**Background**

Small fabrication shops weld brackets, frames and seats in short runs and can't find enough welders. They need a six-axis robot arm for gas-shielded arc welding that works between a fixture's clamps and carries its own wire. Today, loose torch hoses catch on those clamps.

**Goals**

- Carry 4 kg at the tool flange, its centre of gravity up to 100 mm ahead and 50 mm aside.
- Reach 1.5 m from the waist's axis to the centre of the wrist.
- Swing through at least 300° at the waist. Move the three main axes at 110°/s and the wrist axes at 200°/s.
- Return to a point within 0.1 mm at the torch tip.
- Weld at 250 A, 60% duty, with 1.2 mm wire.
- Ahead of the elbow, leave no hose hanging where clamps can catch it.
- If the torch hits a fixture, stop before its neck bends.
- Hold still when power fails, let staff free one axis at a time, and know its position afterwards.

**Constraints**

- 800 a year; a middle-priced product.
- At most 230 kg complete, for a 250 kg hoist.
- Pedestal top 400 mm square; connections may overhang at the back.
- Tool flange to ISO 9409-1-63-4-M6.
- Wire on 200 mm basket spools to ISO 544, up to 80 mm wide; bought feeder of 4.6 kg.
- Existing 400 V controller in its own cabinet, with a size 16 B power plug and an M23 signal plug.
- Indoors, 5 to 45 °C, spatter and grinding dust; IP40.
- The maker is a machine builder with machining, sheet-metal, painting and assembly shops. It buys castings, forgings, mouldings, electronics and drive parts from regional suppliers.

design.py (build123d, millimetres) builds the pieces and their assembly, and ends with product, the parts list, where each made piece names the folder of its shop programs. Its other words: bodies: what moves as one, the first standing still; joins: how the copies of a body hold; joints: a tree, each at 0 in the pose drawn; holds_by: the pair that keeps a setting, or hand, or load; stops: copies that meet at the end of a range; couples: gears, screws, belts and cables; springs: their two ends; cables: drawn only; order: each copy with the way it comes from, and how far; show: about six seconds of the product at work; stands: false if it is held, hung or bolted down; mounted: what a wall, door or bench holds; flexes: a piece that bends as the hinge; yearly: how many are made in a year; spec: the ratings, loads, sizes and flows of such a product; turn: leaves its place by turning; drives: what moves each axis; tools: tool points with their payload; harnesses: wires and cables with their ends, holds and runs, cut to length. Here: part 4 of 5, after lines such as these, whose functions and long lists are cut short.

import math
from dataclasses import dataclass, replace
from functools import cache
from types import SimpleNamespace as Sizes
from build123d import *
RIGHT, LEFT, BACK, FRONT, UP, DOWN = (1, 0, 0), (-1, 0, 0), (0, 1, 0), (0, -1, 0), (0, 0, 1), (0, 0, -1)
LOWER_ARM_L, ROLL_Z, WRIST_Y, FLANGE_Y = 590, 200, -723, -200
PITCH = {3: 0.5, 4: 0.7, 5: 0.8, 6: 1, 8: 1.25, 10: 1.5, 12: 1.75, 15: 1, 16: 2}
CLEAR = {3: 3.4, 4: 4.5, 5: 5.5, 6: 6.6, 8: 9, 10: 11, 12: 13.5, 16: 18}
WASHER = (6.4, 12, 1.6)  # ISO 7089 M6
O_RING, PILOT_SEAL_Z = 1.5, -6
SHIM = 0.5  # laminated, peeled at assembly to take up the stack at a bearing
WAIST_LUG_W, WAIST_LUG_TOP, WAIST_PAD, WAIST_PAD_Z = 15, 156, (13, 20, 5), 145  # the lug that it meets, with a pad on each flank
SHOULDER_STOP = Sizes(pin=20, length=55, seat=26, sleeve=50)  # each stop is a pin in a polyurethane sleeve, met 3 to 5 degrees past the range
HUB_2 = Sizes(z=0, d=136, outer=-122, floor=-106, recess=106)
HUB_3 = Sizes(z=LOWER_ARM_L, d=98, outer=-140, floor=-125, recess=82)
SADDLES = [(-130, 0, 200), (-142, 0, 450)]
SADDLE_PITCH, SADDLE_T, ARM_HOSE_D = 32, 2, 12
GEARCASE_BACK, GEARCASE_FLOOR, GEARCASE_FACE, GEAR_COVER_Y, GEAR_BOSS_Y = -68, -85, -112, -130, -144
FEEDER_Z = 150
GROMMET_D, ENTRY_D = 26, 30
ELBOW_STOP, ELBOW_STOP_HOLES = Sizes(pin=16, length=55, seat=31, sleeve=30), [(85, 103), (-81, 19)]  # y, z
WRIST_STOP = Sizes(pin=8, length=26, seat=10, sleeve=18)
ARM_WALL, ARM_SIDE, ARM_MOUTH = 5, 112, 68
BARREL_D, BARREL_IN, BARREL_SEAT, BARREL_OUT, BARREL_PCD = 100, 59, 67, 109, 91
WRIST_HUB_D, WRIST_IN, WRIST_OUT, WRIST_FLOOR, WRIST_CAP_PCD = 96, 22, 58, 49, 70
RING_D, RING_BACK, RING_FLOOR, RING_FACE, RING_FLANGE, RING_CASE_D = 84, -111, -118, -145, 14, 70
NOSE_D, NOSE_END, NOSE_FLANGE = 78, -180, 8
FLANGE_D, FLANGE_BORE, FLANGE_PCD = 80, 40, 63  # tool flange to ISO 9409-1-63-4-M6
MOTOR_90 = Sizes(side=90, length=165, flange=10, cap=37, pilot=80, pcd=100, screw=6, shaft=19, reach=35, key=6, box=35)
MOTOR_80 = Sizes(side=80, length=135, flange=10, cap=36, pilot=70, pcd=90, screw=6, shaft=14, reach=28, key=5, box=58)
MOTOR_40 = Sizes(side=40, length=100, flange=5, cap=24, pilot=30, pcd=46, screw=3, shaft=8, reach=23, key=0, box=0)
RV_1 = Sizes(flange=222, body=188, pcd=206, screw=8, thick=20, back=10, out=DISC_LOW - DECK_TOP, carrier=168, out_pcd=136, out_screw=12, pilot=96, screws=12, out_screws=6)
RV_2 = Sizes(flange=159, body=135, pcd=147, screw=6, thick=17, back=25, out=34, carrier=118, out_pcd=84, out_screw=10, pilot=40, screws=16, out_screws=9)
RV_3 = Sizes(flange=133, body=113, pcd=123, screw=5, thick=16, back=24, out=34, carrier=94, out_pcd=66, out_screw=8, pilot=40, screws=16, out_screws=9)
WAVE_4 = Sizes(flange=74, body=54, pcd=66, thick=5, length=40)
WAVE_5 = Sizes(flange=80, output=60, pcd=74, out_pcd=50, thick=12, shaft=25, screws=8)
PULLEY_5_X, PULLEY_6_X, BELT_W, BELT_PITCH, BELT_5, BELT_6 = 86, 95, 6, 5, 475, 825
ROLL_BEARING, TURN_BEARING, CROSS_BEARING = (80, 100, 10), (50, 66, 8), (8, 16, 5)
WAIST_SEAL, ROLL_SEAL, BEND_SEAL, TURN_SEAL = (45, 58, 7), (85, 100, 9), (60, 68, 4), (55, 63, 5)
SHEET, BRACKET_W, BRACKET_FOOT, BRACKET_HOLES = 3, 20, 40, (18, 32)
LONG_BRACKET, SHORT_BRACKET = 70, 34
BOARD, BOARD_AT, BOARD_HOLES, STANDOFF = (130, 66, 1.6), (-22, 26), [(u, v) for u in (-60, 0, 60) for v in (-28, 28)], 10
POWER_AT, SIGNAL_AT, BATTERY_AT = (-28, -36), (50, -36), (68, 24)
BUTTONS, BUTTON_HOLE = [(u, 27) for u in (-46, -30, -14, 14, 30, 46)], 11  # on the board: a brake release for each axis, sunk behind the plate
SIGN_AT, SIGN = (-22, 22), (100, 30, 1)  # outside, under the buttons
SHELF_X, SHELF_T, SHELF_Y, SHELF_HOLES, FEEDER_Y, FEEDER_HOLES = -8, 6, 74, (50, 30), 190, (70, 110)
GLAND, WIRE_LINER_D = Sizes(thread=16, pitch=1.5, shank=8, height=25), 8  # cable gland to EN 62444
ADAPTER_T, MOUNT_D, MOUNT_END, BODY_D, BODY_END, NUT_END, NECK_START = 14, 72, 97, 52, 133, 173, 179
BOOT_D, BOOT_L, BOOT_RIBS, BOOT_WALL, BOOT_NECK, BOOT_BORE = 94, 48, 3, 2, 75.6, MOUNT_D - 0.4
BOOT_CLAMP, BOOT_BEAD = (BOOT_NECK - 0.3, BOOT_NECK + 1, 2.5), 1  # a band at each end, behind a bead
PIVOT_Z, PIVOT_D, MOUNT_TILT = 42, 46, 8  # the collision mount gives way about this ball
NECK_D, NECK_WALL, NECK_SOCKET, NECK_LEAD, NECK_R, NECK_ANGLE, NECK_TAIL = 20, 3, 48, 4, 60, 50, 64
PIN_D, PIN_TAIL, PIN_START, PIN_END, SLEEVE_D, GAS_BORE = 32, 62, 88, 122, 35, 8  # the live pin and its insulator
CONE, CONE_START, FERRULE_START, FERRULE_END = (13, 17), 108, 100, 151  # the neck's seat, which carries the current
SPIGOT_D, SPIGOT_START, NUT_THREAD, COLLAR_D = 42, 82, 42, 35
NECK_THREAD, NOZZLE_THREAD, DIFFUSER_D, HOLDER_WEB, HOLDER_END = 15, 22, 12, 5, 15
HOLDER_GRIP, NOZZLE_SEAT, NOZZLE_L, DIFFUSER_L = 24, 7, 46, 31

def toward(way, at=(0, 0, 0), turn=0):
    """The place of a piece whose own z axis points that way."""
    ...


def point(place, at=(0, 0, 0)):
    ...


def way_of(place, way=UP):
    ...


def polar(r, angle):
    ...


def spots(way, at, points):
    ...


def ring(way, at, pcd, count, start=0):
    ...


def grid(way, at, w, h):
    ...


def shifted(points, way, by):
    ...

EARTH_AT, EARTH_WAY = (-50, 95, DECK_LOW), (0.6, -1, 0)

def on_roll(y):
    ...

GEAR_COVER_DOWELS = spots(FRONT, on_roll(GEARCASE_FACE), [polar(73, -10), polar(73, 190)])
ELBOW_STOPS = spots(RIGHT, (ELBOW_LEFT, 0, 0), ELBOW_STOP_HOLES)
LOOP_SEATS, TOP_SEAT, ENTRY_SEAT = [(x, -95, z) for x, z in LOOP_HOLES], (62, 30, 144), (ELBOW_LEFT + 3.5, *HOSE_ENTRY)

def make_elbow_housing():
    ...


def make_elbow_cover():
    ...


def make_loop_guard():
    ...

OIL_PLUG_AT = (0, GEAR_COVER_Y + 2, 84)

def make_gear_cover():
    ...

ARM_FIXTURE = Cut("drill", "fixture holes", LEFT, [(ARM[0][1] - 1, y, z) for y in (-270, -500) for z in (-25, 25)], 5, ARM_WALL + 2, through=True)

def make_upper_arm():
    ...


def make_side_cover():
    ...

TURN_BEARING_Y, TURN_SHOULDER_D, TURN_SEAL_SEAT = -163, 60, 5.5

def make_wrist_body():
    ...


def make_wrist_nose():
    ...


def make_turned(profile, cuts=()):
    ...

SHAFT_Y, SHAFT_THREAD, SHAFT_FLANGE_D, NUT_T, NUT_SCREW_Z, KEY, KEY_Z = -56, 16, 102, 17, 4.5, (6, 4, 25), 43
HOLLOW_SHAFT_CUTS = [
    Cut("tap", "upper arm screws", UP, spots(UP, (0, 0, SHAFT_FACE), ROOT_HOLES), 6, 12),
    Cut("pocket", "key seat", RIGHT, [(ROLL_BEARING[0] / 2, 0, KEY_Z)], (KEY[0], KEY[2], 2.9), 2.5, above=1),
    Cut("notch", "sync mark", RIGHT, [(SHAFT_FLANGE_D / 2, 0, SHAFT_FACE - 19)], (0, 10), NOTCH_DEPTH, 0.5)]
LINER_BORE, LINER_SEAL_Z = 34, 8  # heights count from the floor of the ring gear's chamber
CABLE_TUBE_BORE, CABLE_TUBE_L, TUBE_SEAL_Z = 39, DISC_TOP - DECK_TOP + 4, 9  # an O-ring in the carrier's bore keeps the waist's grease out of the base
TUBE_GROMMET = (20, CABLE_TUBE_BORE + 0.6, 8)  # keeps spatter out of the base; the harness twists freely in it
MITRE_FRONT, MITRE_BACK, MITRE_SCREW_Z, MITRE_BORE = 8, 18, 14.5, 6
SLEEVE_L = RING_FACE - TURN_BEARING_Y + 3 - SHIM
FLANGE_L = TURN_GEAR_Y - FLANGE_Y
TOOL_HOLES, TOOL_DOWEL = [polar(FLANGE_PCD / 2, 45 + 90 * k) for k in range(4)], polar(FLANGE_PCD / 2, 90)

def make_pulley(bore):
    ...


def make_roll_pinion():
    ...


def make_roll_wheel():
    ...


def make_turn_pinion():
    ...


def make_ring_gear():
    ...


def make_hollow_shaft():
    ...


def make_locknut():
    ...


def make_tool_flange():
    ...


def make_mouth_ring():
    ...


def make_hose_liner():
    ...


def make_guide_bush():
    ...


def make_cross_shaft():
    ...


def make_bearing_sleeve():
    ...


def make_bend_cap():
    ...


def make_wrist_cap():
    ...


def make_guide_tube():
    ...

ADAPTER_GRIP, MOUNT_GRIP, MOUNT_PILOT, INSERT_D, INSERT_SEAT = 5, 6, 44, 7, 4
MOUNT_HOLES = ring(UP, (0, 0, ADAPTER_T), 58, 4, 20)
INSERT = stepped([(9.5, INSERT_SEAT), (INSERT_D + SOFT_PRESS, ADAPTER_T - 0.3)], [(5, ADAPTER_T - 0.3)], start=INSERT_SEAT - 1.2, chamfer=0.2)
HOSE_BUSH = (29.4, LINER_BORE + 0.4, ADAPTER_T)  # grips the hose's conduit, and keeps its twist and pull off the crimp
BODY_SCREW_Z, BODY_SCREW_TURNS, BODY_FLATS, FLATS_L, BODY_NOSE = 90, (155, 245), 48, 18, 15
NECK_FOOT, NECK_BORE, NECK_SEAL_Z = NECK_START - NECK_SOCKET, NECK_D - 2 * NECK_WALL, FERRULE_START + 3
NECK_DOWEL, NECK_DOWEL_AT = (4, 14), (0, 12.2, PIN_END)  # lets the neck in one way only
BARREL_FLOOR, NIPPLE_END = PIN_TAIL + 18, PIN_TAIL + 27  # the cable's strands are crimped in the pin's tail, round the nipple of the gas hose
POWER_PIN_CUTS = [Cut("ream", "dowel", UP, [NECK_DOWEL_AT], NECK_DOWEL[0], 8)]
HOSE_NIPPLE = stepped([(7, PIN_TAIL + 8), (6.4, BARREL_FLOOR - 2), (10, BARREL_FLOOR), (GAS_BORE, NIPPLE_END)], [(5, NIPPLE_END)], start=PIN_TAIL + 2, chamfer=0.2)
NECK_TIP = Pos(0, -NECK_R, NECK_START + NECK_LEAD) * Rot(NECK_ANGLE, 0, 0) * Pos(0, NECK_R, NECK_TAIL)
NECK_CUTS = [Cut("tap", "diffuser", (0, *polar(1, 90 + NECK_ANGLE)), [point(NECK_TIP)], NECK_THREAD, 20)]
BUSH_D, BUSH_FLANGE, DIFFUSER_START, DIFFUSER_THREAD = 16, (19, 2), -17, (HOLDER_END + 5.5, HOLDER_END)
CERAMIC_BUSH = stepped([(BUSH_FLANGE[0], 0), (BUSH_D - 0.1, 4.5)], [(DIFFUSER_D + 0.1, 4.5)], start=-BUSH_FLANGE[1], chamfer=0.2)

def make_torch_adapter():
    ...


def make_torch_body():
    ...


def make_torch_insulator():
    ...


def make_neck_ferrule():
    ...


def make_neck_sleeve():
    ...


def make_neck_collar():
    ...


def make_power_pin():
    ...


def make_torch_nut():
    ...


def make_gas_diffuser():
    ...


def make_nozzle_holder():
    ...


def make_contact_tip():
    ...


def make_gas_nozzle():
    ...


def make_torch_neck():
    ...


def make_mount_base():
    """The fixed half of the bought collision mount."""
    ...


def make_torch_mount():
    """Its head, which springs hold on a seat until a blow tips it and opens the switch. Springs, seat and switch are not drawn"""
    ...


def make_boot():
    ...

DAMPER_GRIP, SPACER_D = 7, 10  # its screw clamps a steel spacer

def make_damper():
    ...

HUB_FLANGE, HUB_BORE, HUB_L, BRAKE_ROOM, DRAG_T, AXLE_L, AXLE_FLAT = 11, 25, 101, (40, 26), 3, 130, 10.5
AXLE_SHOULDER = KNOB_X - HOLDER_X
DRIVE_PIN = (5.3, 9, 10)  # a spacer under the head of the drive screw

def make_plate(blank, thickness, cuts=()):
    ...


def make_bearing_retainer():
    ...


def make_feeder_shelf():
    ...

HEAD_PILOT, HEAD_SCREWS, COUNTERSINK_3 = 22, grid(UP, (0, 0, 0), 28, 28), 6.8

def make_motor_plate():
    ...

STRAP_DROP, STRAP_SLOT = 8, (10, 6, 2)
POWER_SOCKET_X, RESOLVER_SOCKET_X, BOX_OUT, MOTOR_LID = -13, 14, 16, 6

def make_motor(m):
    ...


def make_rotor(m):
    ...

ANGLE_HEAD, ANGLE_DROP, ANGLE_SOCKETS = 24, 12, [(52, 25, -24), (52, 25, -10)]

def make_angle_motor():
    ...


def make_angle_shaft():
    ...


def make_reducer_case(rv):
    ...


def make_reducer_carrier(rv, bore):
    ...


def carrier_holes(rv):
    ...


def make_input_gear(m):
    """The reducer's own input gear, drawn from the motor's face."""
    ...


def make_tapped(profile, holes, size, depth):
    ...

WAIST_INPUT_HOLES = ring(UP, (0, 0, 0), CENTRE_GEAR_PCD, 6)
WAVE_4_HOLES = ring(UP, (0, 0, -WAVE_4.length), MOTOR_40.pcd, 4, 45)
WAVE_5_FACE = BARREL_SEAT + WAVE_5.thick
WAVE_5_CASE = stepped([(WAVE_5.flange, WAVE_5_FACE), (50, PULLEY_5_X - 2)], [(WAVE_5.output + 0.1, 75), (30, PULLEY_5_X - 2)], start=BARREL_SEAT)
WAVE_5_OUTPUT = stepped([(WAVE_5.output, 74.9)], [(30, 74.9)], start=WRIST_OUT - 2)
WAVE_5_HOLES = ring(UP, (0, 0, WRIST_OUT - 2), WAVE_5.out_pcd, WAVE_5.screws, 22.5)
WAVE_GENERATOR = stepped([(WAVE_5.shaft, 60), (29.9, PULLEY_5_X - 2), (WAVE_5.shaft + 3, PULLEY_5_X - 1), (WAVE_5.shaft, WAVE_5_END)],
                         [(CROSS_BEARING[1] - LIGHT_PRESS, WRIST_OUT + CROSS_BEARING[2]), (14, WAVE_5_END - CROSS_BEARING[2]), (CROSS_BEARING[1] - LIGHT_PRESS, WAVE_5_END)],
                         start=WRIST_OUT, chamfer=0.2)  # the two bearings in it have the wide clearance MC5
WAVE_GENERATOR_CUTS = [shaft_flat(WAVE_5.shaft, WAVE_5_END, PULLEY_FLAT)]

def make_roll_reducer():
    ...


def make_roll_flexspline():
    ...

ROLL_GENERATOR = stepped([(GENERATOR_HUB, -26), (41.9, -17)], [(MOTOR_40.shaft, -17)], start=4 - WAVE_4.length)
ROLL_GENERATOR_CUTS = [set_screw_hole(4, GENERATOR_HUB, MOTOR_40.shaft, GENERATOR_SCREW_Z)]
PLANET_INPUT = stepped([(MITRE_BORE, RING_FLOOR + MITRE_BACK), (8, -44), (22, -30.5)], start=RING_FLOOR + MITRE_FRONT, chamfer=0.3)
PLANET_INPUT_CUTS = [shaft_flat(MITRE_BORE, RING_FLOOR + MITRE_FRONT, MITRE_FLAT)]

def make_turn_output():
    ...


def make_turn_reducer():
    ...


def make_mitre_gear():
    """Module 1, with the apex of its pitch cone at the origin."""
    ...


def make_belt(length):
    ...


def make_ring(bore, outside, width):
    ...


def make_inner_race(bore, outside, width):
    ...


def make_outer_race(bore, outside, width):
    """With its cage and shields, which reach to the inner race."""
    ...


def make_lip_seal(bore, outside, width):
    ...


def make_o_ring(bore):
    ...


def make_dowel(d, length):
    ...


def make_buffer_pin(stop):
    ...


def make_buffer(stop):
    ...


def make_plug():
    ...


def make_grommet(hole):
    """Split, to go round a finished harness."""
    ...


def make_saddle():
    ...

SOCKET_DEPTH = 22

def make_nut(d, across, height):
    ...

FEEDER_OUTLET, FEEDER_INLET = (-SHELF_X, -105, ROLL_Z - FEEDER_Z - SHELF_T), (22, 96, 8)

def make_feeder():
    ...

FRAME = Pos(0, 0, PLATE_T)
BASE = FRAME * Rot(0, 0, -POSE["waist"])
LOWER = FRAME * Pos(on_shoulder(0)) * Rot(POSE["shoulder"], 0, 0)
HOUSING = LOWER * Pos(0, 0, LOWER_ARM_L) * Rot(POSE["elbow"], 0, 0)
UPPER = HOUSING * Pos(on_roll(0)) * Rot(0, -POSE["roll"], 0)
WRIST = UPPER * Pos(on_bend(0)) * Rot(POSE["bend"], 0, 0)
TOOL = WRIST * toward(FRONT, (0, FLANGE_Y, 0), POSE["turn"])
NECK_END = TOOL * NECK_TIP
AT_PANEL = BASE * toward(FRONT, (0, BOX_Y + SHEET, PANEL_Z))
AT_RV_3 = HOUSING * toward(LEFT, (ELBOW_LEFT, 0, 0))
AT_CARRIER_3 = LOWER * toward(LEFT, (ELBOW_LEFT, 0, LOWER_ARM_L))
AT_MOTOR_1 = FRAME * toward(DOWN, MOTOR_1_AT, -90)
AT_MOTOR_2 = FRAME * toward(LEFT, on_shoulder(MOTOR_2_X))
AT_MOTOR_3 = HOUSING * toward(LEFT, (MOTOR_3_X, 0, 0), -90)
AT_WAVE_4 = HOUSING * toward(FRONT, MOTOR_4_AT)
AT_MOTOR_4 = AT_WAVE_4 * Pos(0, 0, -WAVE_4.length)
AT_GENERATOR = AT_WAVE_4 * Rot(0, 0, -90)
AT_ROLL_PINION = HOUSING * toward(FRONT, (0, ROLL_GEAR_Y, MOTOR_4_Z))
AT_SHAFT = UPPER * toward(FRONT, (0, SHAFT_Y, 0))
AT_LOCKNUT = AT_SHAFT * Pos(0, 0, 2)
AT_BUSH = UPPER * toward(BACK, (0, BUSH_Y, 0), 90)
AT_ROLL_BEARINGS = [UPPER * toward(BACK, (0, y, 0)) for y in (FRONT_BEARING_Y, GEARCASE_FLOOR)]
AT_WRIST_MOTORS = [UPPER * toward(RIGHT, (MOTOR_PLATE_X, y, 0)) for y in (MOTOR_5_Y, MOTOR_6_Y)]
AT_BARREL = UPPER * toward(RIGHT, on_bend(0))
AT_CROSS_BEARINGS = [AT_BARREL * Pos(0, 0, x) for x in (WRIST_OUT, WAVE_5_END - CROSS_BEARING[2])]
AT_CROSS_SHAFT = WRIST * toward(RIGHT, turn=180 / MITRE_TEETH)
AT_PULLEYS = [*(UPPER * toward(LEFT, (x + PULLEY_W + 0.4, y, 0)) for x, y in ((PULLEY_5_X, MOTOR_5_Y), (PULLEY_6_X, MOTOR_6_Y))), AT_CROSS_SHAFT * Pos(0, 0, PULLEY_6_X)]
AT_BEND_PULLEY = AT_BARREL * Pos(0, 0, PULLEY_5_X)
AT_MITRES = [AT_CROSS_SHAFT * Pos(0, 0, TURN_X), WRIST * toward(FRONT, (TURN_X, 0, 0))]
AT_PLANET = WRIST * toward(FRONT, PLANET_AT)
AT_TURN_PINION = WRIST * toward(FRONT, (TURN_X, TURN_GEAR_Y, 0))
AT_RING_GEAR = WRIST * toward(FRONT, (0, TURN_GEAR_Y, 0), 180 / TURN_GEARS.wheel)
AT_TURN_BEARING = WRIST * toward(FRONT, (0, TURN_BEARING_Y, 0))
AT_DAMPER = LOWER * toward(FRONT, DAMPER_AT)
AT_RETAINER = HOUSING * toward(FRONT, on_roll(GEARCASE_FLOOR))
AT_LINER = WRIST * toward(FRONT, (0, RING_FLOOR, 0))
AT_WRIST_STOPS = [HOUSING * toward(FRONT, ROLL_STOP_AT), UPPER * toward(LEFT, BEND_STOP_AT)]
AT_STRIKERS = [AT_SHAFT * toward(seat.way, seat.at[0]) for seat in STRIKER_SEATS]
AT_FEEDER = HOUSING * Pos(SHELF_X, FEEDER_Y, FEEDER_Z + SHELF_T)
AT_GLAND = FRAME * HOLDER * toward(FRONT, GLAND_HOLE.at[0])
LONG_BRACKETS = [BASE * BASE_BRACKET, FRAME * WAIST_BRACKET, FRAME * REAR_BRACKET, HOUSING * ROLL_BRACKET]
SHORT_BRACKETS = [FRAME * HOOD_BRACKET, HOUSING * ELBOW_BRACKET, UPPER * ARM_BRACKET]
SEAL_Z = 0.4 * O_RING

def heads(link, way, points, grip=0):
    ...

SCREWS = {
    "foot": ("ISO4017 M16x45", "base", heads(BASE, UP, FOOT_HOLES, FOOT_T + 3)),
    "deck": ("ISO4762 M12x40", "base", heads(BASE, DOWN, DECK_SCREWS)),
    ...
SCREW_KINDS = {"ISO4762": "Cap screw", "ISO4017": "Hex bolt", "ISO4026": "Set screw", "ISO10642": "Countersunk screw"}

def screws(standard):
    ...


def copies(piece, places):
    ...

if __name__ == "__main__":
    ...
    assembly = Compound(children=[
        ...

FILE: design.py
        *copies(make_plug(), heads(LOWER, LEFT, [(hub.floor, 0, hub.z) for hub in (HUB_2, HUB_3)]) + heads(HOUSING, FRONT, [OIL_PLUG_AT])),  # Grease plug
        AT_DAMPER * make_damper(),  # Damper-1
        AT_DAMPER * make_ring(WASHER[0], SPACER_D, DAMPER_GRIP),  # Damper spacer-1
        *copies(make_ring(*WASHER), [AT_DAMPER * Pos(0, 0, DAMPER_GRIP), *heads(TOOL, UP, spots(UP, (0, 0, ADAPTER_GRIP), TOOL_HOLES))]),  # Washer
        *copies(make_saddle(), heads(LOWER, LEFT, SADDLES)),  # Hose saddle

        AT_RV_3 * make_reducer_case(RV_3),  # Elbow reducer case-1
        AT_CARRIER_3 * make_reducer_carrier(RV_3, [(19, RV_3.out + 4)]),  # Elbow reducer carrier-1
        AT_MOTOR_3 * make_input_gear(MOTOR_80),  # Elbow input gear-1
        AT_RV_3 * Pos(0, 0, PILOT_SEAL_Z) * make_o_ring(RV_3.body - 3),  # Elbow O-ring-1
        HOUSING * make_elbow_housing(),  # Elbow housing-1
        HOUSING * make_elbow_cover(),  # Elbow cover-1
        HOUSING * make_loop_guard(),  # Loop guard-1
        *copies(make_buffer_pin(ELBOW_STOP), heads(HOUSING, LEFT, ELBOW_STOPS)),  # Elbow buffer pin
        *copies(make_buffer(ELBOW_STOP), heads(HOUSING, LEFT, ELBOW_STOPS)),  # Elbow buffer
        *copies(make_grommet(GROMMET_D), heads(HOUSING, FRONT, LOOP_SEATS) + heads(HOUSING, UP, [TOP_SEAT])),  # Grommet
        HOUSING * toward(LEFT, ENTRY_SEAT) * make_grommet(ENTRY_D),  # Entry grommet-1
        HOUSING * Pos(SHELF_X, 0, FEEDER_Z) * make_feeder_shelf(),  # Feeder shelf-1
        AT_FEEDER * make_feeder(),  # Wire feeder-1

        AT_MOTOR_4 * make_motor(MOTOR_40),  # Roll motor stator-1
        AT_MOTOR_4 * make_rotor(MOTOR_40),  # Roll motor rotor-1
        AT_WAVE_4 * make_roll_reducer(),  # Roll reducer case-1
        AT_WAVE_4 * make_roll_flexspline(),  # Roll flexspline-1
        AT_GENERATOR * make_turned(ROLL_GENERATOR, ROLL_GENERATOR_CUTS),  # Roll wave generator-1
        AT_WAVE_4 * Pos(0, 0, SEAL_Z) * make_o_ring(WAVE_4.body + 1),  # Roll O-ring-1
        AT_ROLL_PINION * make_roll_pinion(),  # Roll pinion-1
        UPPER * toward(FRONT, (0, GEARCASE_FLOOR, 0)) * make_roll_wheel(),  # Roll wheel-1
        AT_SHAFT * make_hollow_shaft(),  # Hollow shaft-1
        AT_SHAFT * toward(RIGHT, (ROLL_BEARING[0] / 2 - 2.5, 0, KEY_Z)) * make_plate(HOLLOW_SHAFT_CUTS[1].outline(), KEY[1]),  # Key-1
        *copies(make_inner_race(*ROLL_BEARING), AT_ROLL_BEARINGS),  # Roll bearing inner ring
        *copies(make_outer_race(*ROLL_BEARING), AT_ROLL_BEARINGS),  # Roll bearing outer ring
        AT_ROLL_BEARINGS[0] * Pos(0, 0, ROLL_BEARING[2]) * make_ring(ROLL_BEARING[0] + 0.2, ROLL_BEARING[0] + 6, SHIM),  # Roll shim-1
        AT_RETAINER * make_bearing_retainer(),  # Bearing retainer-1
        AT_SHAFT * make_mouth_ring(),  # Mouth ring-1
        *copies(make_buffer_pin(WRIST_STOP), AT_WRIST_STOPS + AT_STRIKERS),  # Wrist stop pin
        *copies(make_buffer(WRIST_STOP), AT_WRIST_STOPS),  # Wrist buffer
        AT_LOCKNUT * make_locknut(),  # Locknut-1
        HOUSING * make_gear_cover(),  # Gear cover-1
        *copies(make_dowel(6, 16), heads(HOUSING, FRONT, GEAR_COVER_DOWELS, -8) + heads(TOOL, UP, [(*TOOL_DOWEL, -8)])),  # Dowel
        HOUSING * toward(BACK, on_roll(GEAR_BOSS_Y + 1)) * make_lip_seal(*ROLL_SEAL),  # Roll seal-1

        UPPER * make_upper_arm(),  # Upper arm-1
        UPPER * make_side_cover(),  # Side cover-1
        *copies(make_dowel(ARM_FIXTURE.size + 0.3, ARM_WALL), heads(UPPER, RIGHT, ARM_FIXTURE.at, 1.6)),  # Blanking plug
        AT_BUSH * make_guide_bush(),  # Guide bush-1
        AT_BUSH * Pos(0, 0, 2) * make_guide_tube(),  # Guide tube-1
        *copies(make_angle_motor(), AT_WRIST_MOTORS),  # Wrist motor
        *copies(Rot(0, 0, 180) * make_angle_shaft(), AT_WRIST_MOTORS),  # Wrist motor shaft
        *copies(make_motor_plate(), AT_WRIST_MOTORS),  # Motor plate
        *copies(make_pulley(MOTOR_40.shaft), AT_PULLEYS),  # Pulley
        AT_BEND_PULLEY * make_pulley(WAVE_5.shaft),  # Bend pulley-1
        AT_BARREL * Pos(0, 0, PULLEY_5_X + 1.2) * make_belt(BELT_5),  # Bend belt-1
        AT_BARREL * Pos(0, 0, PULLEY_6_X + 1.2) * make_belt(BELT_6),  # Turn belt-1
        AT_BARREL * make_tapped(WAVE_5_CASE, ring(UP, (0, 0, WAVE_5_FACE), WAVE_5.pcd, WAVE_5.screws), CLEAR[3], WAVE_5.thick),  # Bend flexspline-1
        WRIST * toward(RIGHT) * make_tapped(WAVE_5_OUTPUT, WAVE_5_HOLES, 4, -11),  # Bend circular spline-1
        AT_BARREL * make_turned(WAVE_GENERATOR, WAVE_GENERATOR_CUTS),  # Bend wave generator-1
        AT_BARREL * Pos(0, 0, BARREL_IN + 2) * make_lip_seal(*BEND_SEAL),  # Bend seal-1
        AT_CROSS_SHAFT * make_cross_shaft(),  # Cross shaft-1
        *copies(make_inner_race(*CROSS_BEARING), AT_CROSS_BEARINGS),  # Cross bearing inner ring
        *copies(make_outer_race(*CROSS_BEARING), AT_CROSS_BEARINGS),  # Cross bearing outer ring
        AT_BARREL * Pos(0, 0, BARREL_OUT) * make_bend_cap(),  # Bend cap-1

        WRIST * make_wrist_body(),  # Wrist body-1
        WRIST * toward(LEFT, (WRIST_IN, 0, 0)) * make_wrist_cap(),  # Wrist cap-1
        AT_LINER * make_hose_liner(),  # Hose liner-1
        AT_LINER * Pos(0, 0, LINER_SEAL_Z) * make_o_ring(FLANGE_BORE - 3),  # Liner O-ring-1
        *copies(make_mitre_gear(), AT_MITRES),  # Mitre gear
        AT_PLANET * make_turn_reducer(),  # Turn reducer case-1
        AT_PLANET * make_turned(PLANET_INPUT, PLANET_INPUT_CUTS),  # Turn reducer input-1
        AT_PLANET * make_turn_output(),  # Turn reducer output-1
        AT_TURN_PINION * make_turn_pinion(),  # Turn pinion-1
        AT_RING_GEAR * make_ring_gear(),  # Ring gear-1
        WRIST * make_wrist_nose(),  # Wrist nose-1
        AT_TURN_BEARING * Pos(0, 0, -SLEEVE_L - SHIM) * make_bearing_sleeve(),  # Bearing sleeve-1
        AT_TURN_BEARING * Pos(0, 0, -SHIM) * make_ring(TURN_BEARING[1] - 6, TURN_BEARING[1] - 0.2, SHIM),  # Turn shim-1
        AT_TURN_BEARING * make_inner_race(*TURN_BEARING),  # Turn bearing inner ring-1
        AT_TURN_BEARING * make_outer_race(*TURN_BEARING),  # Turn bearing outer ring-1
        WRIST * toward(BACK, (0, NOSE_END + TURN_SEAL_SEAT - TURN_SEAL[2], 0)) * make_lip_seal(*TURN_SEAL),  # Turn seal-1
        TOOL * Pos(0, 0, -FLANGE_L) * make_tool_flange(),  # Tool flange-1

        TOOL * make_torch_adapter(),  # Torch adapter-1
        *copies(make_turned(INSERT), heads(TOOL, UP, MOUNT_HOLES, -ADAPTER_T)),  # Insert
        TOOL * make_mount_base(),  # Mount base-1
        TOOL * make_ring(*HOSE_BUSH),  # Hose bush-1
        TOOL * make_torch_mount(),  # Torch mount-1
        TOOL * Pos(0, 0, ADAPTER_T + 1) * make_boot(),  # Boot-1
        *copies(make_ring(*BOOT_CLAMP), [TOOL * Pos(0, 0, ADAPTER_T + 1 + z) for z in (BOOT_BEAD, BOOT_L - BOOT_BEAD - BOOT_CLAMP[2])]),  # Boot clamp
        TOOL * make_torch_body(),  # Torch body-1
        TOOL * make_torch_insulator(),  # Torch insulator-1
        TOOL * make_power_pin(),  # Power pin-1
        TOOL * make_turned(HOSE_NIPPLE),  # Hose nipple-1
        TOOL * Pos(NECK_DOWEL_AT) * Pos(0, 0, -POWER_PIN_CUTS[0].depth) * make_dowel(*NECK_DOWEL),  # Neck dowel-1
        TOOL * make_neck_ferrule(),  # Neck ferrule-1
        TOOL * Pos(0, 0, NECK_SEAL_Z) * make_o_ring(CONE[0] - 3),  # Neck O-ring-1
        TOOL * make_neck_sleeve(),  # Neck sleeve-1
        TOOL * make_neck_collar(),  # Neck collar-1
        TOOL * make_torch_nut(),  # Torch nut-1
        TOOL * make_torch_neck(),  # Torch neck-1
        NECK_END * make_nozzle_holder(),  # Nozzle holder-1
        NECK_END * make_gas_diffuser(),  # Gas diffuser-1
        *copies(make_turned(CERAMIC_BUSH), [NECK_END * Pos(0, 0, HOLDER_WEB), NECK_END * toward(DOWN, (0, 0, HOLDER_END))]),  # Ceramic bush
        NECK_END * Pos(0, 0, HOLDER_END + BUSH_FLANGE[1]) * make_nut(DIFFUSER_D, 15, 3),  # Holder nut-1
        NECK_END * Pos(0, 0, DIFFUSER_L) * make_contact_tip(),  # Contact tip-1
        NECK_END * Pos(0, 0, NOZZLE_SEAT) * make_gas_nozzle(),  # Gas nozzle-1

        *screws("ISO10642 M3x8"),  # Countersunk screw M3x8
        *screws("ISO4017 M16x45"),  # Hex bolt M16x45
        *screws("ISO4026 M3x4"),  # Set screw M3x4
        *screws("ISO4026 M3x10"),  # Set screw M3x10
        *screws("ISO4026 M4x4"),  # Set screw M4x4
        *screws("ISO4026 M4x6"),  # Set screw M4x6
        *screws("ISO4026 M5x6"),  # Set screw M5x6
        *screws("ISO4026 M6x12"),  # Set screw M6x12
        *screws("ISO4026 M6x16"),  # Set screw M6x16
        *screws("ISO4026 M10x10"),  # Set screw M10x10
        *screws("ISO4762 M3x6"),  # Cap screw M3x6
        *screws("ISO4762 M3x10"),  # Cap screw M3x10
        *screws("ISO4762 M3x20"),  # Cap screw M3x20
        *screws("ISO4762 M4x10"),  # Cap screw M4x10
        *screws("ISO4762 M4x12"),  # Cap screw M4x12
        *screws("ISO4762 M4x16"),  # Cap screw M4x16
        *screws("ISO4762 M5x10"),  # Cap screw M5x10
        *screws("ISO4762 M5x16"),  # Cap screw M5x16
        *screws("ISO4762 M5x20"),  # Cap screw M5x20
        *screws("ISO4762 M5x25"),  # Cap screw M5x25
        *screws("ISO4762 M5x30"),  # Cap screw M5x30
        *screws("ISO4762 M5x45"),  # Cap screw M5x45
        *screws("ISO4762 M5x70"),  # Cap screw M5x70
        *screws("ISO4762 M6x12"),  # Cap screw M6x12
        *screws("ISO4762 M6x16"),  # Cap screw M6x16
        *screws("ISO4762 M6x20"),  # Cap screw M6x20
        *screws("ISO4762 M6x30"),  # Cap screw M6x30
        *screws("ISO4762 M6x80"),  # Cap screw M6x80
        *screws("ISO4762 M8x16"),  # Cap screw M8x16
        *screws("ISO4762 M8x35"),  # Cap screw M8x35
        *screws("ISO4762 M8x40"),  # Cap screw M8x40
        *screws("ISO4762 M10x45"),  # Cap screw M10x45
        *screws("ISO4762 M12x25"),  # Cap screw M12x25
        *screws("ISO4762 M12x40"),  # Cap screw M12x40
    ])


# ======== Wiring
# The controller stands in a cabinet of its own and feeds the two sockets on the base:
#   six drive outputs of 400 V (3, 4.6 and 3 A for axes 1 to 3, 0.8 A for each of axes 4 to 6), cut by its stop button and contactors,
#   reach the motors through the power socket and the main harness, each with its earth; the wrist's harness is plugged to it in the elbow;
#   24 V, 2.4 A for the brakes reaches the measurement board, which passes 0.4 A to each brake through a diode of its own;
#   a second 24 V line, which a battery in the cabinet keeps live when the mains fail, feeds the board's six release buttons:
#   each frees one brake, for as long as it is held;
#   24 V, 0.2 A and the serial link reach the board through the signal socket; its battery gives 3.6 V;
#   the board excites and reads each motor's resolver through three twisted pairs, whose screen ends on the board's ground.
# The welding source feeds current (250 A at 60% duty), gas and the feeder motor's 42 V, 2.5 A through the hose pack. The torch hose carries current and gas on
#   to the power pin, the neck, the diffuser and the tip; the torch's housing and nozzle are insulated from these. The current returns through the work.
#   The collision mount's switch lies in the controller's stop loop (24 V), by way of the torch hose, the feeder and the hose pack.
#   The controller keeps the sum of roll and turn within 270 degrees each way, which is what the torch hose is made for.

def end(on, by, place, at, out=UP, row=RIGHT, exit=None, **words):
    angled = {"exit": way_of(place, exit)} if exit else {}
    return {**({"on": on} if on else {}), "by": by, "at": point(place, at), "out": way_of(place, out), "row": way_of(place, row), **angled, **words}


def tie(size, k, bundle, link, along, drop=STRAP_DROP, inside=False):
    place, height = (LONG_BRACKETS[k - 1], LONG_BRACKET) if size == "Long" else (SHORT_BRACKETS[k - 1], SHORT_BRACKET)
    return {"tie": f"{size} cable bracket-{k}", "at": point(place, (SHEET + bundle / 2 if inside else -bundle / 2, 0, height - drop)), "along": way_of(link, along)}


def fork(link, at, along):
    return {"at": point(link, at), "along": way_of(link, along)}


def led(link, *points):
    return [point(link, at) for at in points]


def sleeved(*via):
    return {"via": list(via), "cover": "braid"}


def hosed(*via):
    return {"via": list(via), "cover": "sleeve"}


def box_plugs(k, stator, place, m, exits=(None, None)):
    sockets = ((f"motor {k}", "M17 6", POWER_SOCKET_X), (f"resolver {k}", "M12 8", RESOLVER_SOCKET_X))
    return {name: end(stator, by, place, (x, m.side / 2 + BOX_OUT, m.box - m.length + 4), row=BACK, exit=way, fitted_in_place=True) for (name, by, x), way in zip(sockets, exits)}


def wrist_plugs(k, motor, place, sockets, out, row):
    return {name: end(motor, by, place, at, out, row, fitted_in_place=True) for name, by, at in zip((f"motor {k}", f"resolver {k}"), ("Micro-Fit 2x3", "JST XH 7"), sockets)}


def motor_wires(k, amps, pins, far_pins):
    size = "AWG20" if k < 4 else "AWG24"
    cores = [(f"U{k}", size, "black", amps), (f"V{k}", size, "brown", amps), (f"W{k}", size, "grey", amps), ("PE", size, "green-yellow", 0),
             ("BRAKE_0V", "AWG24", "blue", 0.4), (f"BRAKE{k}", "AWG24", "red", 0.4)]
    return [[net, near, far, f"{gauge} {colour} PTFE flex 600 V", load] for near, far, (net, gauge, colour, load) in zip(pins, far_pins, cores)]


def pin_group(plug, place=0, count=6):
    return [f"{plug}.{place * count + pin}" for pin in range(1, count + 1)]


def panel_pins(k):
    return [*pin_group("power 1-3" if k < 4 else "power 4-6", (k - 1) % 3, 5), f"brakes.{k}"]


def resolver_cable(k, plug, place, far_plug, far_place=0):
    cores = list(zip((f"EXP{k}", f"EXN{k}", f"SIN{k}", "VREF", f"COS{k}", "VREF", "GND"), ("white", "brown", "green", "yellow", "grey", "pink", "screen")))
    return {"kind": "6x0.08 screened robot cable", "d": 3.6, "from": plug, "to": far_plug,
            "cores": [[net, str(len(cores) * place + pin), str(len(cores) * far_place + pin), colour, 0.02] for pin, (net, colour) in enumerate(cores, 1)]}


def wrist_joint(other, side):
    """The pair of inline plugs behind the elbow cover"""
    return {name: end(None, by, HOUSING, (x, 4, 86), (0, side, side), (0, -1, 1), body="elbow housing", mates=f"{other}.{name}", fitted_in_place=True)
            for name, by, x in (("wrist power", "Micro-Fit 2x6", 78), ("wrist signal", "Micro-Fit 2x7", TOP_SEAT[0]))}


def power_plug(by, x, y):  # the socket's crimp contacts are grouped as plugs on its back
    return end("Power socket-1", by, AT_PANEL * Pos(POWER_AT), (x, y, SOCKET_DEPTH))


MOTOR_AMPS = (3, 4.6, 3, 0.8, 0.8, 0.8)
MAIN_HARNESS = {
    "name": "Main", "after": "Bend cap-1",
    "ends": {
        "power 1-3": power_plug("Mini-Fit 2x8", 12, 8), "power 4-6": power_plug("Mini-Fit 2x9", 12, -8), "brakes": {"board": "Measurement board-1", "ref": "J5"},
        "board 1-3": {"board": "Measurement board-1", "ref": "J3"}, "board 4-6": {"board": "Measurement board-1", "ref": "J4"},
        **box_plugs(1, "Motor 750 W stator-1", AT_MOTOR_1, MOTOR_80, (RIGHT, RIGHT)), **box_plugs(2, "Shoulder motor stator-1", AT_MOTOR_2, MOTOR_90),
        **box_plugs(3, "Motor 750 W stator-2", AT_MOTOR_3, MOTOR_80, (RIGHT, RIGHT)),
        **wrist_plugs(4, "Roll motor stator-1", AT_MOTOR_4, [(x, 0, -MOTOR_40.length) for x in (-7, 7)], DOWN, BACK),
        **wrist_joint("Wrist", -1)},
    "holds": {
        "panel": fork(BASE, (2, 138, 40), (0, -1, -0.4)), "base": tie("Long", 1, 15, BASE, FRONT, 2), "waist": tie("Long", 2, 17, FRAME, UP),
        "waist motor": fork(FRAME, (85, 64, 252), RIGHT), "shoulder motor": fork(FRAME, (76, -118, 372), (0, -1, 0.6)),
        "rear": tie("Long", 3, 13, FRAME, DOWN), "hood": tie("Short", 1, 13, FRAME, (0, -1, 1)),
        **{name: {"by": f"Hose saddle-{k}", **fork(LOWER, (x - ARM_HOSE_D / 2, y, z), UP)} for k, (name, (x, y, z)) in enumerate(zip(("lower saddle", "upper saddle"), SADDLES), 1)},
        "elbow": tie("Short", 2, 13, HOUSING, RIGHT), "left": fork(HOUSING, (-52, 33, 85), RIGHT), "right": fork(HOUSING, (62, -40, 62), BACK)},
    "runs": [
        *[[plug, length, "panel"] for plug, length in (("power 1-3", 125), ("power 4-6", 125), ("board 1-3", 175), ("board 4-6", 160), ("brakes", 160))],
        sleeved("panel", 45, "base"),
        ["base", 330, *led(FRAME, (0, 25, 45), (0, 0, 100), (0, 0, 200)), "waist"],  # the wires lie loose along the waist's axis, so that each twists by itself
        hosed("waist", 220, *led(FRAME, (-10, 20, 325), (5, 55, 305), (40, 64, 258)), "waist motor"),
        hosed("waist motor", 90, "motor 1"), ["waist motor", 70, "resolver 1"],
        hosed("waist", 245, *led(FRAME, (-5, -10, 345), (40, -35, 372), (72, -75, 358)), "shoulder motor"),
        hosed("shoulder motor", 75, "motor 2"), ["shoulder motor", 53, "resolver 2"],
        hosed("waist", 195, *led(FRAME, (-10, 15, 325), (12, 85, 325)), "rear"),
        sleeved("rear", 290, *led(FRAME, (-25, 100, 236), (-110, 105, 230), (-142, 62, 236)), "hood"),
        hosed("hood", 480, *led(FRAME, (-158, -55, 335), (-170, -115, 410), (-172, -130, 470), (-165, -105, 545)), "lower saddle"),
        hosed("lower saddle", 252, "upper saddle"),
        hosed("upper saddle", 370, *led(HOUSING, (-195, -35, -40), (-222, -5, 30), (-180, 20, 85)), "elbow"),
        sleeved("elbow", 40, "left"),
        *[["left", 120, *led(HOUSING, (-32, 62, 84), (-15, 90, 98)), plug] for plug in ("motor 4", "resolver 4")],
        hosed("left", 410, *led(HOUSING, (-28, 0, 74), (-38, -60, 60), (-40, -97, 50), (-22, -136, 33), (15, -148, 24), (52, -136, 31), (68, -97, 46)), "right"),
        *[["right", length, *led(HOUSING, (45, 25, 72)), plug] for plug, length in (("motor 3", 145), ("resolver 3", 125))],
        ["right", 50, "wrist power"], ["right", 44, "wrist signal"]],
    "wires": [wire for k, amps in enumerate(MOTOR_AMPS, 1) for wire in motor_wires(k, amps, panel_pins(k), pin_group(f"motor {k}") if k < 5 else pin_group("wrist power", k - 5))],
    "cables": [resolver_cable(k, "board 1-3" if k < 4 else "board 4-6", (k - 1) % 3, *([f"resolver {k}"] if k < 5 else ["wrist signal", k - 5])) for k in range(1, 7)],
}
WRIST_HARNESS = {  # a wear part; it passes axis 4 as two thin bundles, which have room beside the guide tube
    "name": "Wrist", "after": "Bend cap-1",
    "ends": {**wrist_joint("Main", 1), **wrist_plugs(5, "Wrist motor-1", AT_WRIST_MOTORS[0], ANGLE_SOCKETS, RIGHT, UP),
             **wrist_plugs(6, "Wrist motor-2", AT_WRIST_MOTORS[1], ANGLE_SOCKETS, RIGHT, UP)},
    "holds": {
        "plugs": fork(HOUSING, (*TOP_SEAT[:2], 140), UP), "roll": tie("Long", 4, 9, HOUSING, FRONT, 2),
        "arm 5": tie("Short", 3, 6.5, UPPER, FRONT, 2), "arm 6": tie("Short", 3, 6.5, UPPER, FRONT, 2, inside=True), "bend motor": fork(UPPER, (62, -435, 33), FRONT)},
    "runs": [
        ["wrist power", 60, "plugs"], ["wrist signal", 56, "plugs"], hosed("plugs", 120, *led(HOUSING, (52, 42, 190)), "roll"),
        sleeved("roll", 320, *led(UPPER, (29, -50, 13), (30, -110, 8), (30, -170, 6), (55, -197, 14)), "arm 5"),
        sleeved("roll", 315, *led(UPPER, (31, -50, 4), (31, -110, -2), (31, -170, -4), (52, -199, 6)), "arm 6"),
        ["arm 6", 90, "motor 6"], ["arm 6", 90, "resolver 6"], sleeved("arm 5", 215, *led(UPPER, (66, -300, 38), (60, -370, 35)), "bend motor"),
        ["bend motor", 55, "motor 5"], ["bend motor", 60, "resolver 5"]],
    "wires": [wire for k in (5, 6) for wire in motor_wires(k, MOTOR_AMPS[k - 1], pin_group("wrist power", k - 5), pin_group(f"motor {k}"))],
    "cables": [resolver_cable(k, "wrist signal", k - 5, f"resolver {k}") for k in (5, 6)],
}
PANEL_HARNESSES = [
    {"name": "Link", "after": "Measurement board-1", "runs": [["socket", 65, "board"]],
     "ends": {"socket": end("Signal socket-1", "solder", AT_PANEL, (*SIGNAL_AT, SOCKET_DEPTH), pitch=2.5), "board": {"board": "Measurement board-1", "ref": "J1"}},
     "wires": [[net, f"socket.{pin}", f"board.{pin}", f"AWG24 {colour}", 0.2] for pin, (net, colour) in enumerate((("+24V", "red"), ("GND", "black"), ("A", "green"), ("B", "yellow")), 1)]},
    {"name": "Battery", "after": "Measurement board-1", "runs": [["battery", 60, "board"]],
     "ends": {"battery": end("Battery-1", "lead", AT_PANEL, (*BATTERY_AT, SHEET + 19), pitch=2.5), "board": {"board": "Measurement board-1", "ref": "J2"}},
     "wires": [["BAT", "battery.1", "board.1", "AWG24 red", 0.01], ["GND", "battery.2", "board.2", "AWG24 black", 0.01]]},
    {"name": "Brake supply", "after": "Measurement board-1", "runs": [["socket", 145, "board"]],
     "ends": {"socket": power_plug("Micro-Fit 2x2", -22, -8), "board": {"board": "Measurement board-1", "ref": "J6"}},
     "wires": [[net, f"socket.{pin}", f"board.{pin}", f"AWG22 {colour}", 2.4] for pin, (net, colour) in enumerate((("BRAKE", "red"), ("RELEASE", "orange"), ("BRAKE_0V", "blue")), 1)]},
    {"name": "Earth", "after": "Long cable bracket-1", "runs": [["socket", 200, "stud"]],
     "ends": {"socket": power_plug("spade 6.3", -30, 6), "stud": end("Base-1", "ring M5", BASE, EARTH_AT, EARTH_WAY, DOWN)},
     "wires": [["PE", "socket.1", "stud.1", "2.5 mm2 green-yellow"]]},
]
TORCH_HOSE = {  # fine-stranded copper, laid round the gas hose so that it can twist
    "name": "Torch hose", "after": "@torch body",
    "ends": {"feeder": end("Wire feeder-1", "screw", AT_FEEDER, FEEDER_OUTLET, FRONT, pitch=1.5, fitted_in_place=True),
             "torch": end("Power pin-1", "solder", TOOL, (0, 0, PIN_TAIL), DOWN, pitch=1.5, fitted_in_place=True),  # crimped on the bench, and threaded in from the front
             "switch": end("Mount base-1", "lead", TOOL, (0, LINER_BORE / 2, PIVOT_Z + 10), (0, -0.5, -1), pitch=1.5, fitted_in_place=True)},
    "holds": {"flange": {"by": "Hose bush-1", **fork(TOOL, (0, 0, ADAPTER_T / 2), UP)}},
    "runs": [{"via": ["feeder", 1050, *led(UPPER, (0, -50, 0), (0, -230, 0), (-10, -500, 30), (-10, WRIST_Y, 30)), *led(WRIST, (0, RING_BACK, 0), (0, NOSE_END, 0)), "flange"],
              "cover": "conduit 22"},  # without its smooth sleeve
             ["flange", 54, "torch"], ["flange", 55, "switch"]],
    "wires": [*(["WELD", f"feeder.{k}", f"torch.{k}", "6 mm2 black PTFE flex", 24] for k in range(1, 9)),
              *([f"CRASH{k}", f"feeder.{8 + k}", f"switch.{k}", "AWG24 white PTFE flex", 0.1] for k in (1, 2))],
    "cables": [{"kind": "PU hose 8x6", "d": 8, "from": "feeder", "to": "torch"}],  # the wire's liner lies inside the gas hose, and is drawn only in the neck
}
HARNESSES = [MAIN_HARNESS, WRIST_HARNESS, *PANEL_HARNESSES, TORCH_HOSE]
CABLES = [
    {"d": WIRE_LINER_D, "finish": "black plastic", "through": [  # liner of 2 m that leads the welding wire to the feeder; its loop pays out as the arm reaches forward
        *(["frame", point(AT_GLAND, (0, 0, z)), way_of(AT_GLAND)] for z in (-GLAND.shank - 4, GLAND.height)),
        ["frame", point(FRAME, (220, 580, 160)), [0, 1, -0.5]], ["frame", point(FRAME, (80, 720, 90)), list(LEFT)],
        ["frame", point(FRAME, (-60, 580, 150)), [0, -1, 0.6]], ["frame", point(FRAME, (36, 430, 450)), [0.1, 0, 1]],
        ["frame", point(FRAME, (38, 440, 700)), [0, 0.2, 1]], ["elbow housing", point(AT_FEEDER, (40, 210, -140)), way_of(HOUSING, (0, 0.3, 1))],
        ["elbow housing", point(AT_FEEDER, (FEEDER_OUTLET[0], 95, FEEDER_OUTLET[2])), way_of(HOUSING, FRONT)]]},
    {"d": 4, "finish": "steel", "through": [  # spiral liner that leads the wire through the neck into the tip
        *(["tool", point(TOOL, (0, 0, z)), way_of(TOOL)] for z in (PIN_TAIL, NECK_START + NECK_LEAD)),
        *(["tool", point(NECK_END, (0, 0, z)), way_of(NECK_END)] for z in (-NECK_TAIL, DIFFUSER_L - 7.5))]},
    {"d": 34, "finish": "black rubber", "through": [  # hose pack, without the balancer that carries it
        ["elbow housing", point(AT_FEEDER, FEEDER_INLET), way_of(HOUSING, DOWN)], ["frame", point(FRAME, (16, 395, 575)), list(DOWN)],
        ["frame", point(FRAME, (25, 385, 200)), list(DOWN)], ["frame", point(FRAME, (200, 320, -3)), [1, -0.4, 0]], ["frame", point(FRAME, (360, 90, -3)), list(FRONT)]]},
]

# ======== The product

PAINT, GREEN = "#b7b8aa paint", "#1f5a40 paint"
CAST_AL, BAR_AL, GEAR_STEEL, MILD = "aluminium A356", "aluminium 6061-T6", "alloy steel 42CrMo4", "mild steel S235"

MADE = {
    "Floor plate": (MILD, "#8b8672 paint"), "Base": ("ductile iron", PAINT), "Frame": ("ductile iron", PAINT), "Lower arm": ("ductile iron", PAINT),
    **dict.fromkeys(["Cable hood", "Elbow housing", "Elbow cover", "Gear cover", "Upper arm", "Side cover", "Wrist body", "Wrist nose"], (CAST_AL, PAINT)),
    **dict.fromkeys(["Connector plate", "Short cable bracket", "Feeder shelf", "Loop guard"], (MILD, PAINT)), "Long cable bracket": ("structural steel S355", PAINT),
    **dict.fromkeys(["Centre gear", "Waist pinion", "Roll pinion", "Roll wheel", "Turn pinion", "Ring gear", "Hollow shaft", "Cross shaft", "Stop pin"], (GEAR_STEEL, "steel")),
    **dict.fromkeys(["Pulley", "Bend pulley", "Guide tube", "Guide bush", "Bearing sleeve", "Neck collar"], (BAR_AL, "aluminium")),
    **dict.fromkeys(["Cable tube", "Spool hub", "Mouth ring", "Hose liner"], ("acetal (POM)", "black plastic")),
    "Bearing retainer": ("structural steel S355", "blackened steel"), "Keyed washer": (MILD, "zinc steel"), "Drag spring": ("spring steel", "steel"),
    "Bend cap": (BAR_AL, PAINT), "Wrist cap": (BAR_AL, PAINT), "Motor plate": (MILD, "zinc steel"), "Measurement board": ("FR4", "green plastic"),
    "Locknut": ("steel C45", "blackened steel"), "Tool flange": (GEAR_STEEL, "steel"),
    "Spool holder": (MILD, GREEN), "Spool axle": ("steel C45", "zinc steel"), "Spool knob": (BAR_AL, GREEN), "Spool collar": (BAR_AL, GREEN),
    "Damper": ("rubber NBR", "black rubber"), "Boot": ("rubber CR", "black rubber"),
    "Torch adapter": ("phenolic laminate", "#5a4d40 plastic"), "Torch body": ("brass C360", "nickel"), "Torch neck": ("copper", "black paint"),
    "Torch insulator": ("phenolic laminate", "#5a4d40 plastic"), "Power pin": ("brass C360", "brass"),
    "Neck ferrule": ("brass C360", "brass"), "Neck sleeve": ("phenolic laminate", "#5a4d40 plastic"), "Torch nut": (BAR_AL, "black paint"),
    "Nozzle holder": ("brass C360", "nickel"), "Gas diffuser": ("brass C360", "brass"), "Contact tip": ("copper", "copper"),
    "Gas nozzle": ("copper", "#645c52 paint"),  # its coat is ceramic
}


def thread(d, pitch, start, end, male=True):
    return {"male": male, "d": d, "pitch": pitch, "from": [0, 0, start], "to": [0, 0, end]}


def tapped(size, holes, way, depth):
    return [{"male": False, "d": size, "pitch": PITCH[size], "from": at, "to": end} for at, end in zip(holes, shifted(holes, way, depth))]


THREADS = {
    "Hollow shaft": [thread(ROLL_BEARING[0], 2, 0, SHAFT_THREAD)], "Locknut": [thread(ROLL_BEARING[0], 2, NUT_T, 0, False)],
    "Spool axle": [thread(16, 2, AXLE_L, AXLE_SHOULDER + 5), thread(12, 1.75, 0, 22, False)], "Spool knob": [thread(16, 2, 0, 30, False)],
    "Torch nut": [thread(NUT_THREAD, 1.5, BODY_END + 0.5, BODY_END + 18, False)], "Torch body": [thread(NUT_THREAD, 1.5, BODY_END + BODY_NOSE, BODY_END + 3)],
    "Torch neck": tapped(NECK_THREAD, NECK_CUTS[0].at, way_of(NECK_TIP, DOWN), NECK_CUTS[0].depth),
    "Gas diffuser": [thread(6, 1, DIFFUSER_L, DIFFUSER_L - 8, False), thread(NECK_THREAD, 1, DIFFUSER_START, -2.5), thread(DIFFUSER_D, 1, *DIFFUSER_THREAD)],
    "Contact tip": [thread(6, 1, -7, -2)], "Power pin": [thread(GAS_BORE, PITCH[GAS_BORE], BARREL_FLOOR, NIPPLE_END + 3, False)],
    "Nozzle holder": [thread(NOZZLE_THREAD, 1, HOLDER_END, NOZZLE_SEAT + 2)], "Gas nozzle": [thread(NOZZLE_THREAD, 1, 0, 11, False)],
}


def unit(name, parts):
    """The parts of one bought unit, each as (grams, finish) or (grams, finish, threads)."""
    return {piece: {"bought": name, "material": "steel", **dict(zip(("grams", "finish", "threads"), words))} for piece, words in parts.items()}


def rubber(name, grams):
    return {"bought": name, "material": "rubber NBR", "finish": "black rubber", "grams": grams}


def lip_seal(size, grams):
    return rubber("radial shaft seal {} x {} x {} NBR".format(*size), grams)


def polyurethane(name, grams):
    return {**rubber(f"{name}, polyurethane 90 Shore A", grams), "material": "polyurethane rubber", "finish": "light grey plastic"}


def stop_parts(pin, sleeve, stop, pin_grams, sleeve_grams):
    return {**unit(f"hardened dowel pin ISO 8734, {stop.pin} x {stop.length}", {pin: (pin_grams, "steel")}),
            sleeve: polyurethane(f"buffer sleeve {stop.pin} x {stop.sleeve} x {stop.length - stop.seat}", sleeve_grams)}


def screw_piece(standard):
    kind, size = standard.split()
    return f"{SCREW_KINDS[kind]} {size}"


PAINTED_SCREWS = ["hood", "frame brackets", "shoulder case", "shoulder motor", "shoulder hub", "elbow hub", "elbow case", "elbow cover", "gear cover",
                  "roll plugs", "root", "side cover", "bend cap", "hub plug"]
BOUGHT = {
    **unit("AC servo motor 750 W 400 V 3 A, 2.4 Nm, with 24 V brake and resolver", {
        "Motor 750 W stator": (2100, PAINT), "Motor 750 W rotor": (750, "steel", tapped(5, [(0, 0, MOTOR_80.reach)], DOWN, 18)),
        "Motor 750 W brake": (450, "blackened steel"), "Motor 750 W resolver": (150, "copper")}),
    **unit("AC servo motor 1.2 kW 400 V 4.6 A, 3.8 Nm, with 24 V brake and resolver", {
        "Shoulder motor stator": (3400, PAINT), "Shoulder motor rotor": (1200, "steel", tapped(5, [(0, 0, MOTOR_90.reach)], DOWN, 18)),
        "Shoulder motor brake": (650, "blackened steel"), "Shoulder motor resolver": (180, "copper")}),
    **unit("AC servo motor 150 W 400 V 0.8 A, 0.48 Nm, with 24 V brake and resolver", {"Roll motor stator": (620, "black paint"), "Roll motor rotor": (130, "steel")}),
    **unit("AC servo motor 150 W 400 V 0.8 A, 0.48 Nm, with 1:1 angle head, 24 V brake and resolver", {
        "Wrist motor": (980, "black paint", tapped(3, HEAD_SCREWS, DOWN, 7)), "Wrist motor shaft": (20, "steel")}),
    **unit("hollow cycloidal reducer size 50C, 32.5:1, 490 Nm, with main bearings and seal", {
        "Waist reducer case": (5000, "blackened steel"), "Waist reducer carrier": (8700, "steel", tapped(12, carrier_holes(RV_1), DOWN, 22)),
        "Waist reducer input": (900, "steel", tapped(5, WAIST_INPUT_HOLES, DOWN, 12))}),
    **unit("cycloidal reducer size 42N, 141:1, 412 Nm, with main bearings and seal", {
        "Shoulder reducer case": (1900, PAINT), "Shoulder reducer carrier": (4400, "steel", tapped(10, carrier_holes(RV_2), DOWN, 22)), "Shoulder input gear": (210, "steel")}),
    **unit("cycloidal reducer size 25N, 126:1, 245 Nm, with main bearings and seal", {
        "Elbow reducer case": (1300, PAINT), "Elbow reducer carrier": (2500, "steel", tapped(8, carrier_holes(RV_3), DOWN, 22)), "Elbow input gear": (210, "steel")}),
    **unit("strain wave gearbox size 17, 30:1, 8.8 Nm", {
        "Roll reducer case": (400, "aluminium", tapped(3, WAVE_4_HOLES, UP, 9)), "Roll flexspline": (200, "steel"),
        "Roll wave generator": (90, "steel", tapped(4, ROLL_GENERATOR_CUTS[0].at, FRONT, 4))}),
    **unit("hollow strain wave reducer size 17, 80:1, 22 Nm, with crossed roller bearing", {
        "Bend flexspline": (290, "steel"), "Bend circular spline": (280, "blackened steel", tapped(4, WAVE_5_HOLES, UP, 11)), "Bend wave generator": (110, "steel")}),
    **unit("planetary reducer size 28, 16:1, 3 Nm, play under 3 arcmin", {
        "Turn reducer case": (140, "blackened steel"), "Turn reducer input": (45, "steel"), "Turn reducer output": (75, "steel")}),
    **unit("angular contact ball bearing 71816 AC, 25 degrees, 80 x 100 x 10, sealed", {"Roll bearing inner ring": (60, "steel"), "Roll bearing outer ring": (90, "steel")}),
    **unit("crossed roller bearing RA5008, 50 x 66 x 8", {"Turn bearing inner ring": (30, "steel"), "Turn bearing outer ring": (50, "steel")}),
    **unit("hardened mitre gear, module 1, 20 teeth, bore 6", {"Mitre gear": (16, "steel", tapped(3, [(0, 8, MITRE_SCREW_Z)], FRONT, 5))}),
    **unit("screw plug M10 with sealing collar", {"Grease plug": (8, "zinc steel", [thread(10, 1.5, 0, -8)])}),
    **unit(f"pipe saddle clip DIN 1593, {ARM_HOSE_D} mm", {"Hose saddle": (20, "zinc steel")}),
    **unit("heavy-duty bulkhead socket size 16 B, 40 poles, 16 A 500 V", {"Power socket": (220, "grey paint")}),
    **unit("M23 flange socket, 12 poles", {"Signal socket": (45, "nickel")}),
    **unit("hollow torch collision mount 72, sprung seat, trips at 15 Nm, with normally closed switch 24 V", {
        "Mount base": (190, "aluminium"),
        "Torch mount": (560, "aluminium", [hole for turn in BODY_SCREW_TURNS for hole in tapped(
            6, [(*polar(MOUNT_D / 2, 90 + turn), BODY_SCREW_Z)], (*polar(-1, 90 + turn), 0), (MOUNT_D - SPIGOT_D) / 2)])}),
    "Insert": {"bought": "knurled press-in insert M5 with flange", "material": "brass", "finish": "brass", "grams": 2, "threads": [thread(5, PITCH[5], ADAPTER_T - 0.3, INSERT_SEAT - 1.2, False)]},
    "Hose nipple": {"bought": "hose nipple 6, M8", "material": "brass", "finish": "brass", "grams": 5,
                    "threads": [thread(GAS_BORE, PITCH[GAS_BORE], NIPPLE_END, BARREL_FLOOR)]},  # without its hexagon socket
    "Ceramic bush": {"bought": "alumina shoulder bush 12 x 16 x 6.5", "material": "ceramic", "finish": "white paint", "grams": 3},
    "Holder nut": {"bought": "thin nut M12 x 1", "material": "brass", "finish": "brass", "grams": 2, "threads": [thread(DIFFUSER_D, 1, 0, 3, False)]},
    **unit("four-roll wire feeder 42 V 100 W, 350 A, on an insulating base", {"Wire feeder": (4600, "#1d4560 paint", tapped(6, grid(UP, (0, 0, 0), *FEEDER_HOLES), UP, 12))}),
    **unit("basket spool 200 x 80 of welding wire 1.2", {"Wire spool": (5200, "#7c7a70 paint")}),
    "Battery": {"bought": "lithium battery pack 3.6 V 2.6 Ah, fused, in its holder", "material": "ABS", "finish": "blue plastic", "grams": 40},
    "Cross bearing inner ring": {"bought": "BEARING 688"}, "Cross bearing outer ring": {"bought": "BEARING 688"},
    "Waist seal": lip_seal(WAIST_SEAL, 12), "Roll seal": lip_seal(ROLL_SEAL, 30), "Bend seal": lip_seal(BEND_SEAL, 5), "Turn seal": lip_seal(TURN_SEAL, 6),
    "Waist O-ring": {"bought": f"ORING {RV_1.body - 3}x{O_RING}"}, "Shoulder O-ring": {"bought": f"ORING {RV_2.body - 3}x{O_RING}"},
    "Elbow O-ring": {"bought": f"ORING {RV_3.body - 3}x{O_RING}"}, "Hub O-ring": {"bought": f"ORING {RV_2.pilot + 4}x{O_RING}"},
    "Motor O-ring": {"bought": f"ORING {MOTOR_80.pilot + 3}x{O_RING}"}, "Shoulder motor O-ring": {"bought": f"ORING {MOTOR_90.pilot + 3}x{O_RING}"},
    "Roll O-ring": {"bought": f"ORING {WAVE_4.body + 1}x{O_RING}"}, "Neck O-ring": {"bought": f"ORING {CONE[0] - 3}x{O_RING}"},
    "Tube O-ring": {"bought": f"ORING {WAIST_SEAL[0] - 3}x{O_RING}"}, "Wire gland": {"bought": f"GLAND M{GLAND.thread}"},
    "Liner O-ring": {"bought": f"ORING {FLANGE_BORE - 3}x{O_RING}"}, "Tube grommet": rubber(f"split cable bush {TUBE_GROMMET[0]} x {CABLE_TUBE_BORE}", 10),
    "Grommet": rubber(f"split membrane grommet {GROMMET_D}", 2), "Entry grommet": rubber(f"split membrane grommet {ENTRY_D}", 3),
    "Hose bush": rubber(f"split clamping bush 30 x {LINER_BORE} x {ADAPTER_T}", 4), "Button cap": rubber(f"guarded sealing cap for a hole of {BUTTON_HOLE}", 0.5),
    "Blanking plug": {**rubber("blanking plug for a hole of 5", 0.2), "finish": PAINT},
    "Release sign": {"bought": "engraved sign {} x {} x {}: prop or sling the arm before you free an axis".format(*SIGN), "material": BAR_AL, "finish": "#d9a520 paint", "grams": 8},
    "Bend belt": rubber(f"toothed belt HTD {BELT_5}-5M-{BELT_W}", 11), "Turn belt": rubber(f"toothed belt HTD {BELT_6}-5M-{BELT_W}", 19),
    "Waist pad": polyurethane("buffer pad {} x {} x {}".format(*WAIST_PAD), 2), **stop_parts("Buffer pin", "Shoulder buffer", SHOULDER_STOP, 135, 58),
    **stop_parts("Elbow buffer pin", "Elbow buffer", ELBOW_STOP, 87, 15), **stop_parts("Wrist stop pin", "Wrist buffer", WRIST_STOP, 10, 4),
    **unit("laminated shim 80 x 86 x 0.5", {"Roll shim": (3, "steel")}), **unit("laminated shim 60 x 66 x 0.5", {"Turn shim": (2, "steel")}),
    **unit("spacer 6.4 x 10 x 7", {"Damper spacer": (3, "zinc steel")}), **unit("spacer {} x {} x {}".format(*DRIVE_PIN), {"Drive spacer": (3, "zinc steel")}),
    "Boot clamp": {"bought": "low-profile band clamp 76 x 2.5", "material": "stainless steel 304", "finish": "blackened steel", "grams": 3, "flexible": True},
    "Drag washer": {"bought": "felt washer 25 x 38 x 3", "material": "felt", "finish": "grey felt", "grams": 1},
    "Key": {"bought": "parallel key DIN 6885-3 6 x 4 x 25", "material": "steel", "finish": "steel", "grams": 4},
    "Locator": {"bought": "ISO2338 10x24"}, "Socket nut": {"bought": "ISO4032 M4"}, "Dowel": {"bought": "ISO2338 6x16"},
    "Neck dowel": {"bought": "ISO2338 {}x{}".format(*NECK_DOWEL)},
    "Foot washer": {"bought": "ISO7089 M16"}, "Washer": {"bought": "ISO7089 M6"}, "Standoff": {"bought": f"STANDOFF M3x{STANDOFF}"},
    **{screw_piece(standard): {"bought": standard} for standard, _, _ in SCREWS.values()},
    **{screw_piece(SCREWS[name][0]): {"bought": SCREWS[name][0], "finish": PAINT} for name in PAINTED_SCREWS},
    "Hex bolt M16x45": {"bought": "ISO4017 M16x45", "finish": "blackened steel"},
}


def named(text):
    """Copies from a list of names; a name without a number is the first copy."""
    return [name if name.rpartition("-")[2].isdigit() else f"{name}-1" for name in text.split(", ")]


def screw_copies(wanted):
    standard = SCREWS[wanted][0]
    owners = [name for name, (kind, _, places) in SCREWS.items() if kind == standard for _ in places]
    return [f"{screw_piece(standard)}-{k}" for k, name in enumerate(owners, 1) if name == wanted]


def several(piece, count):
    return ", ".join(f"{piece}-{k + 1}" for k in range(count))


BLANKING_PLUGS, INSERTS = several("Blanking plug", len(ARM_FIXTURE.at)), several("Insert", len(MOUNT_HOLES))
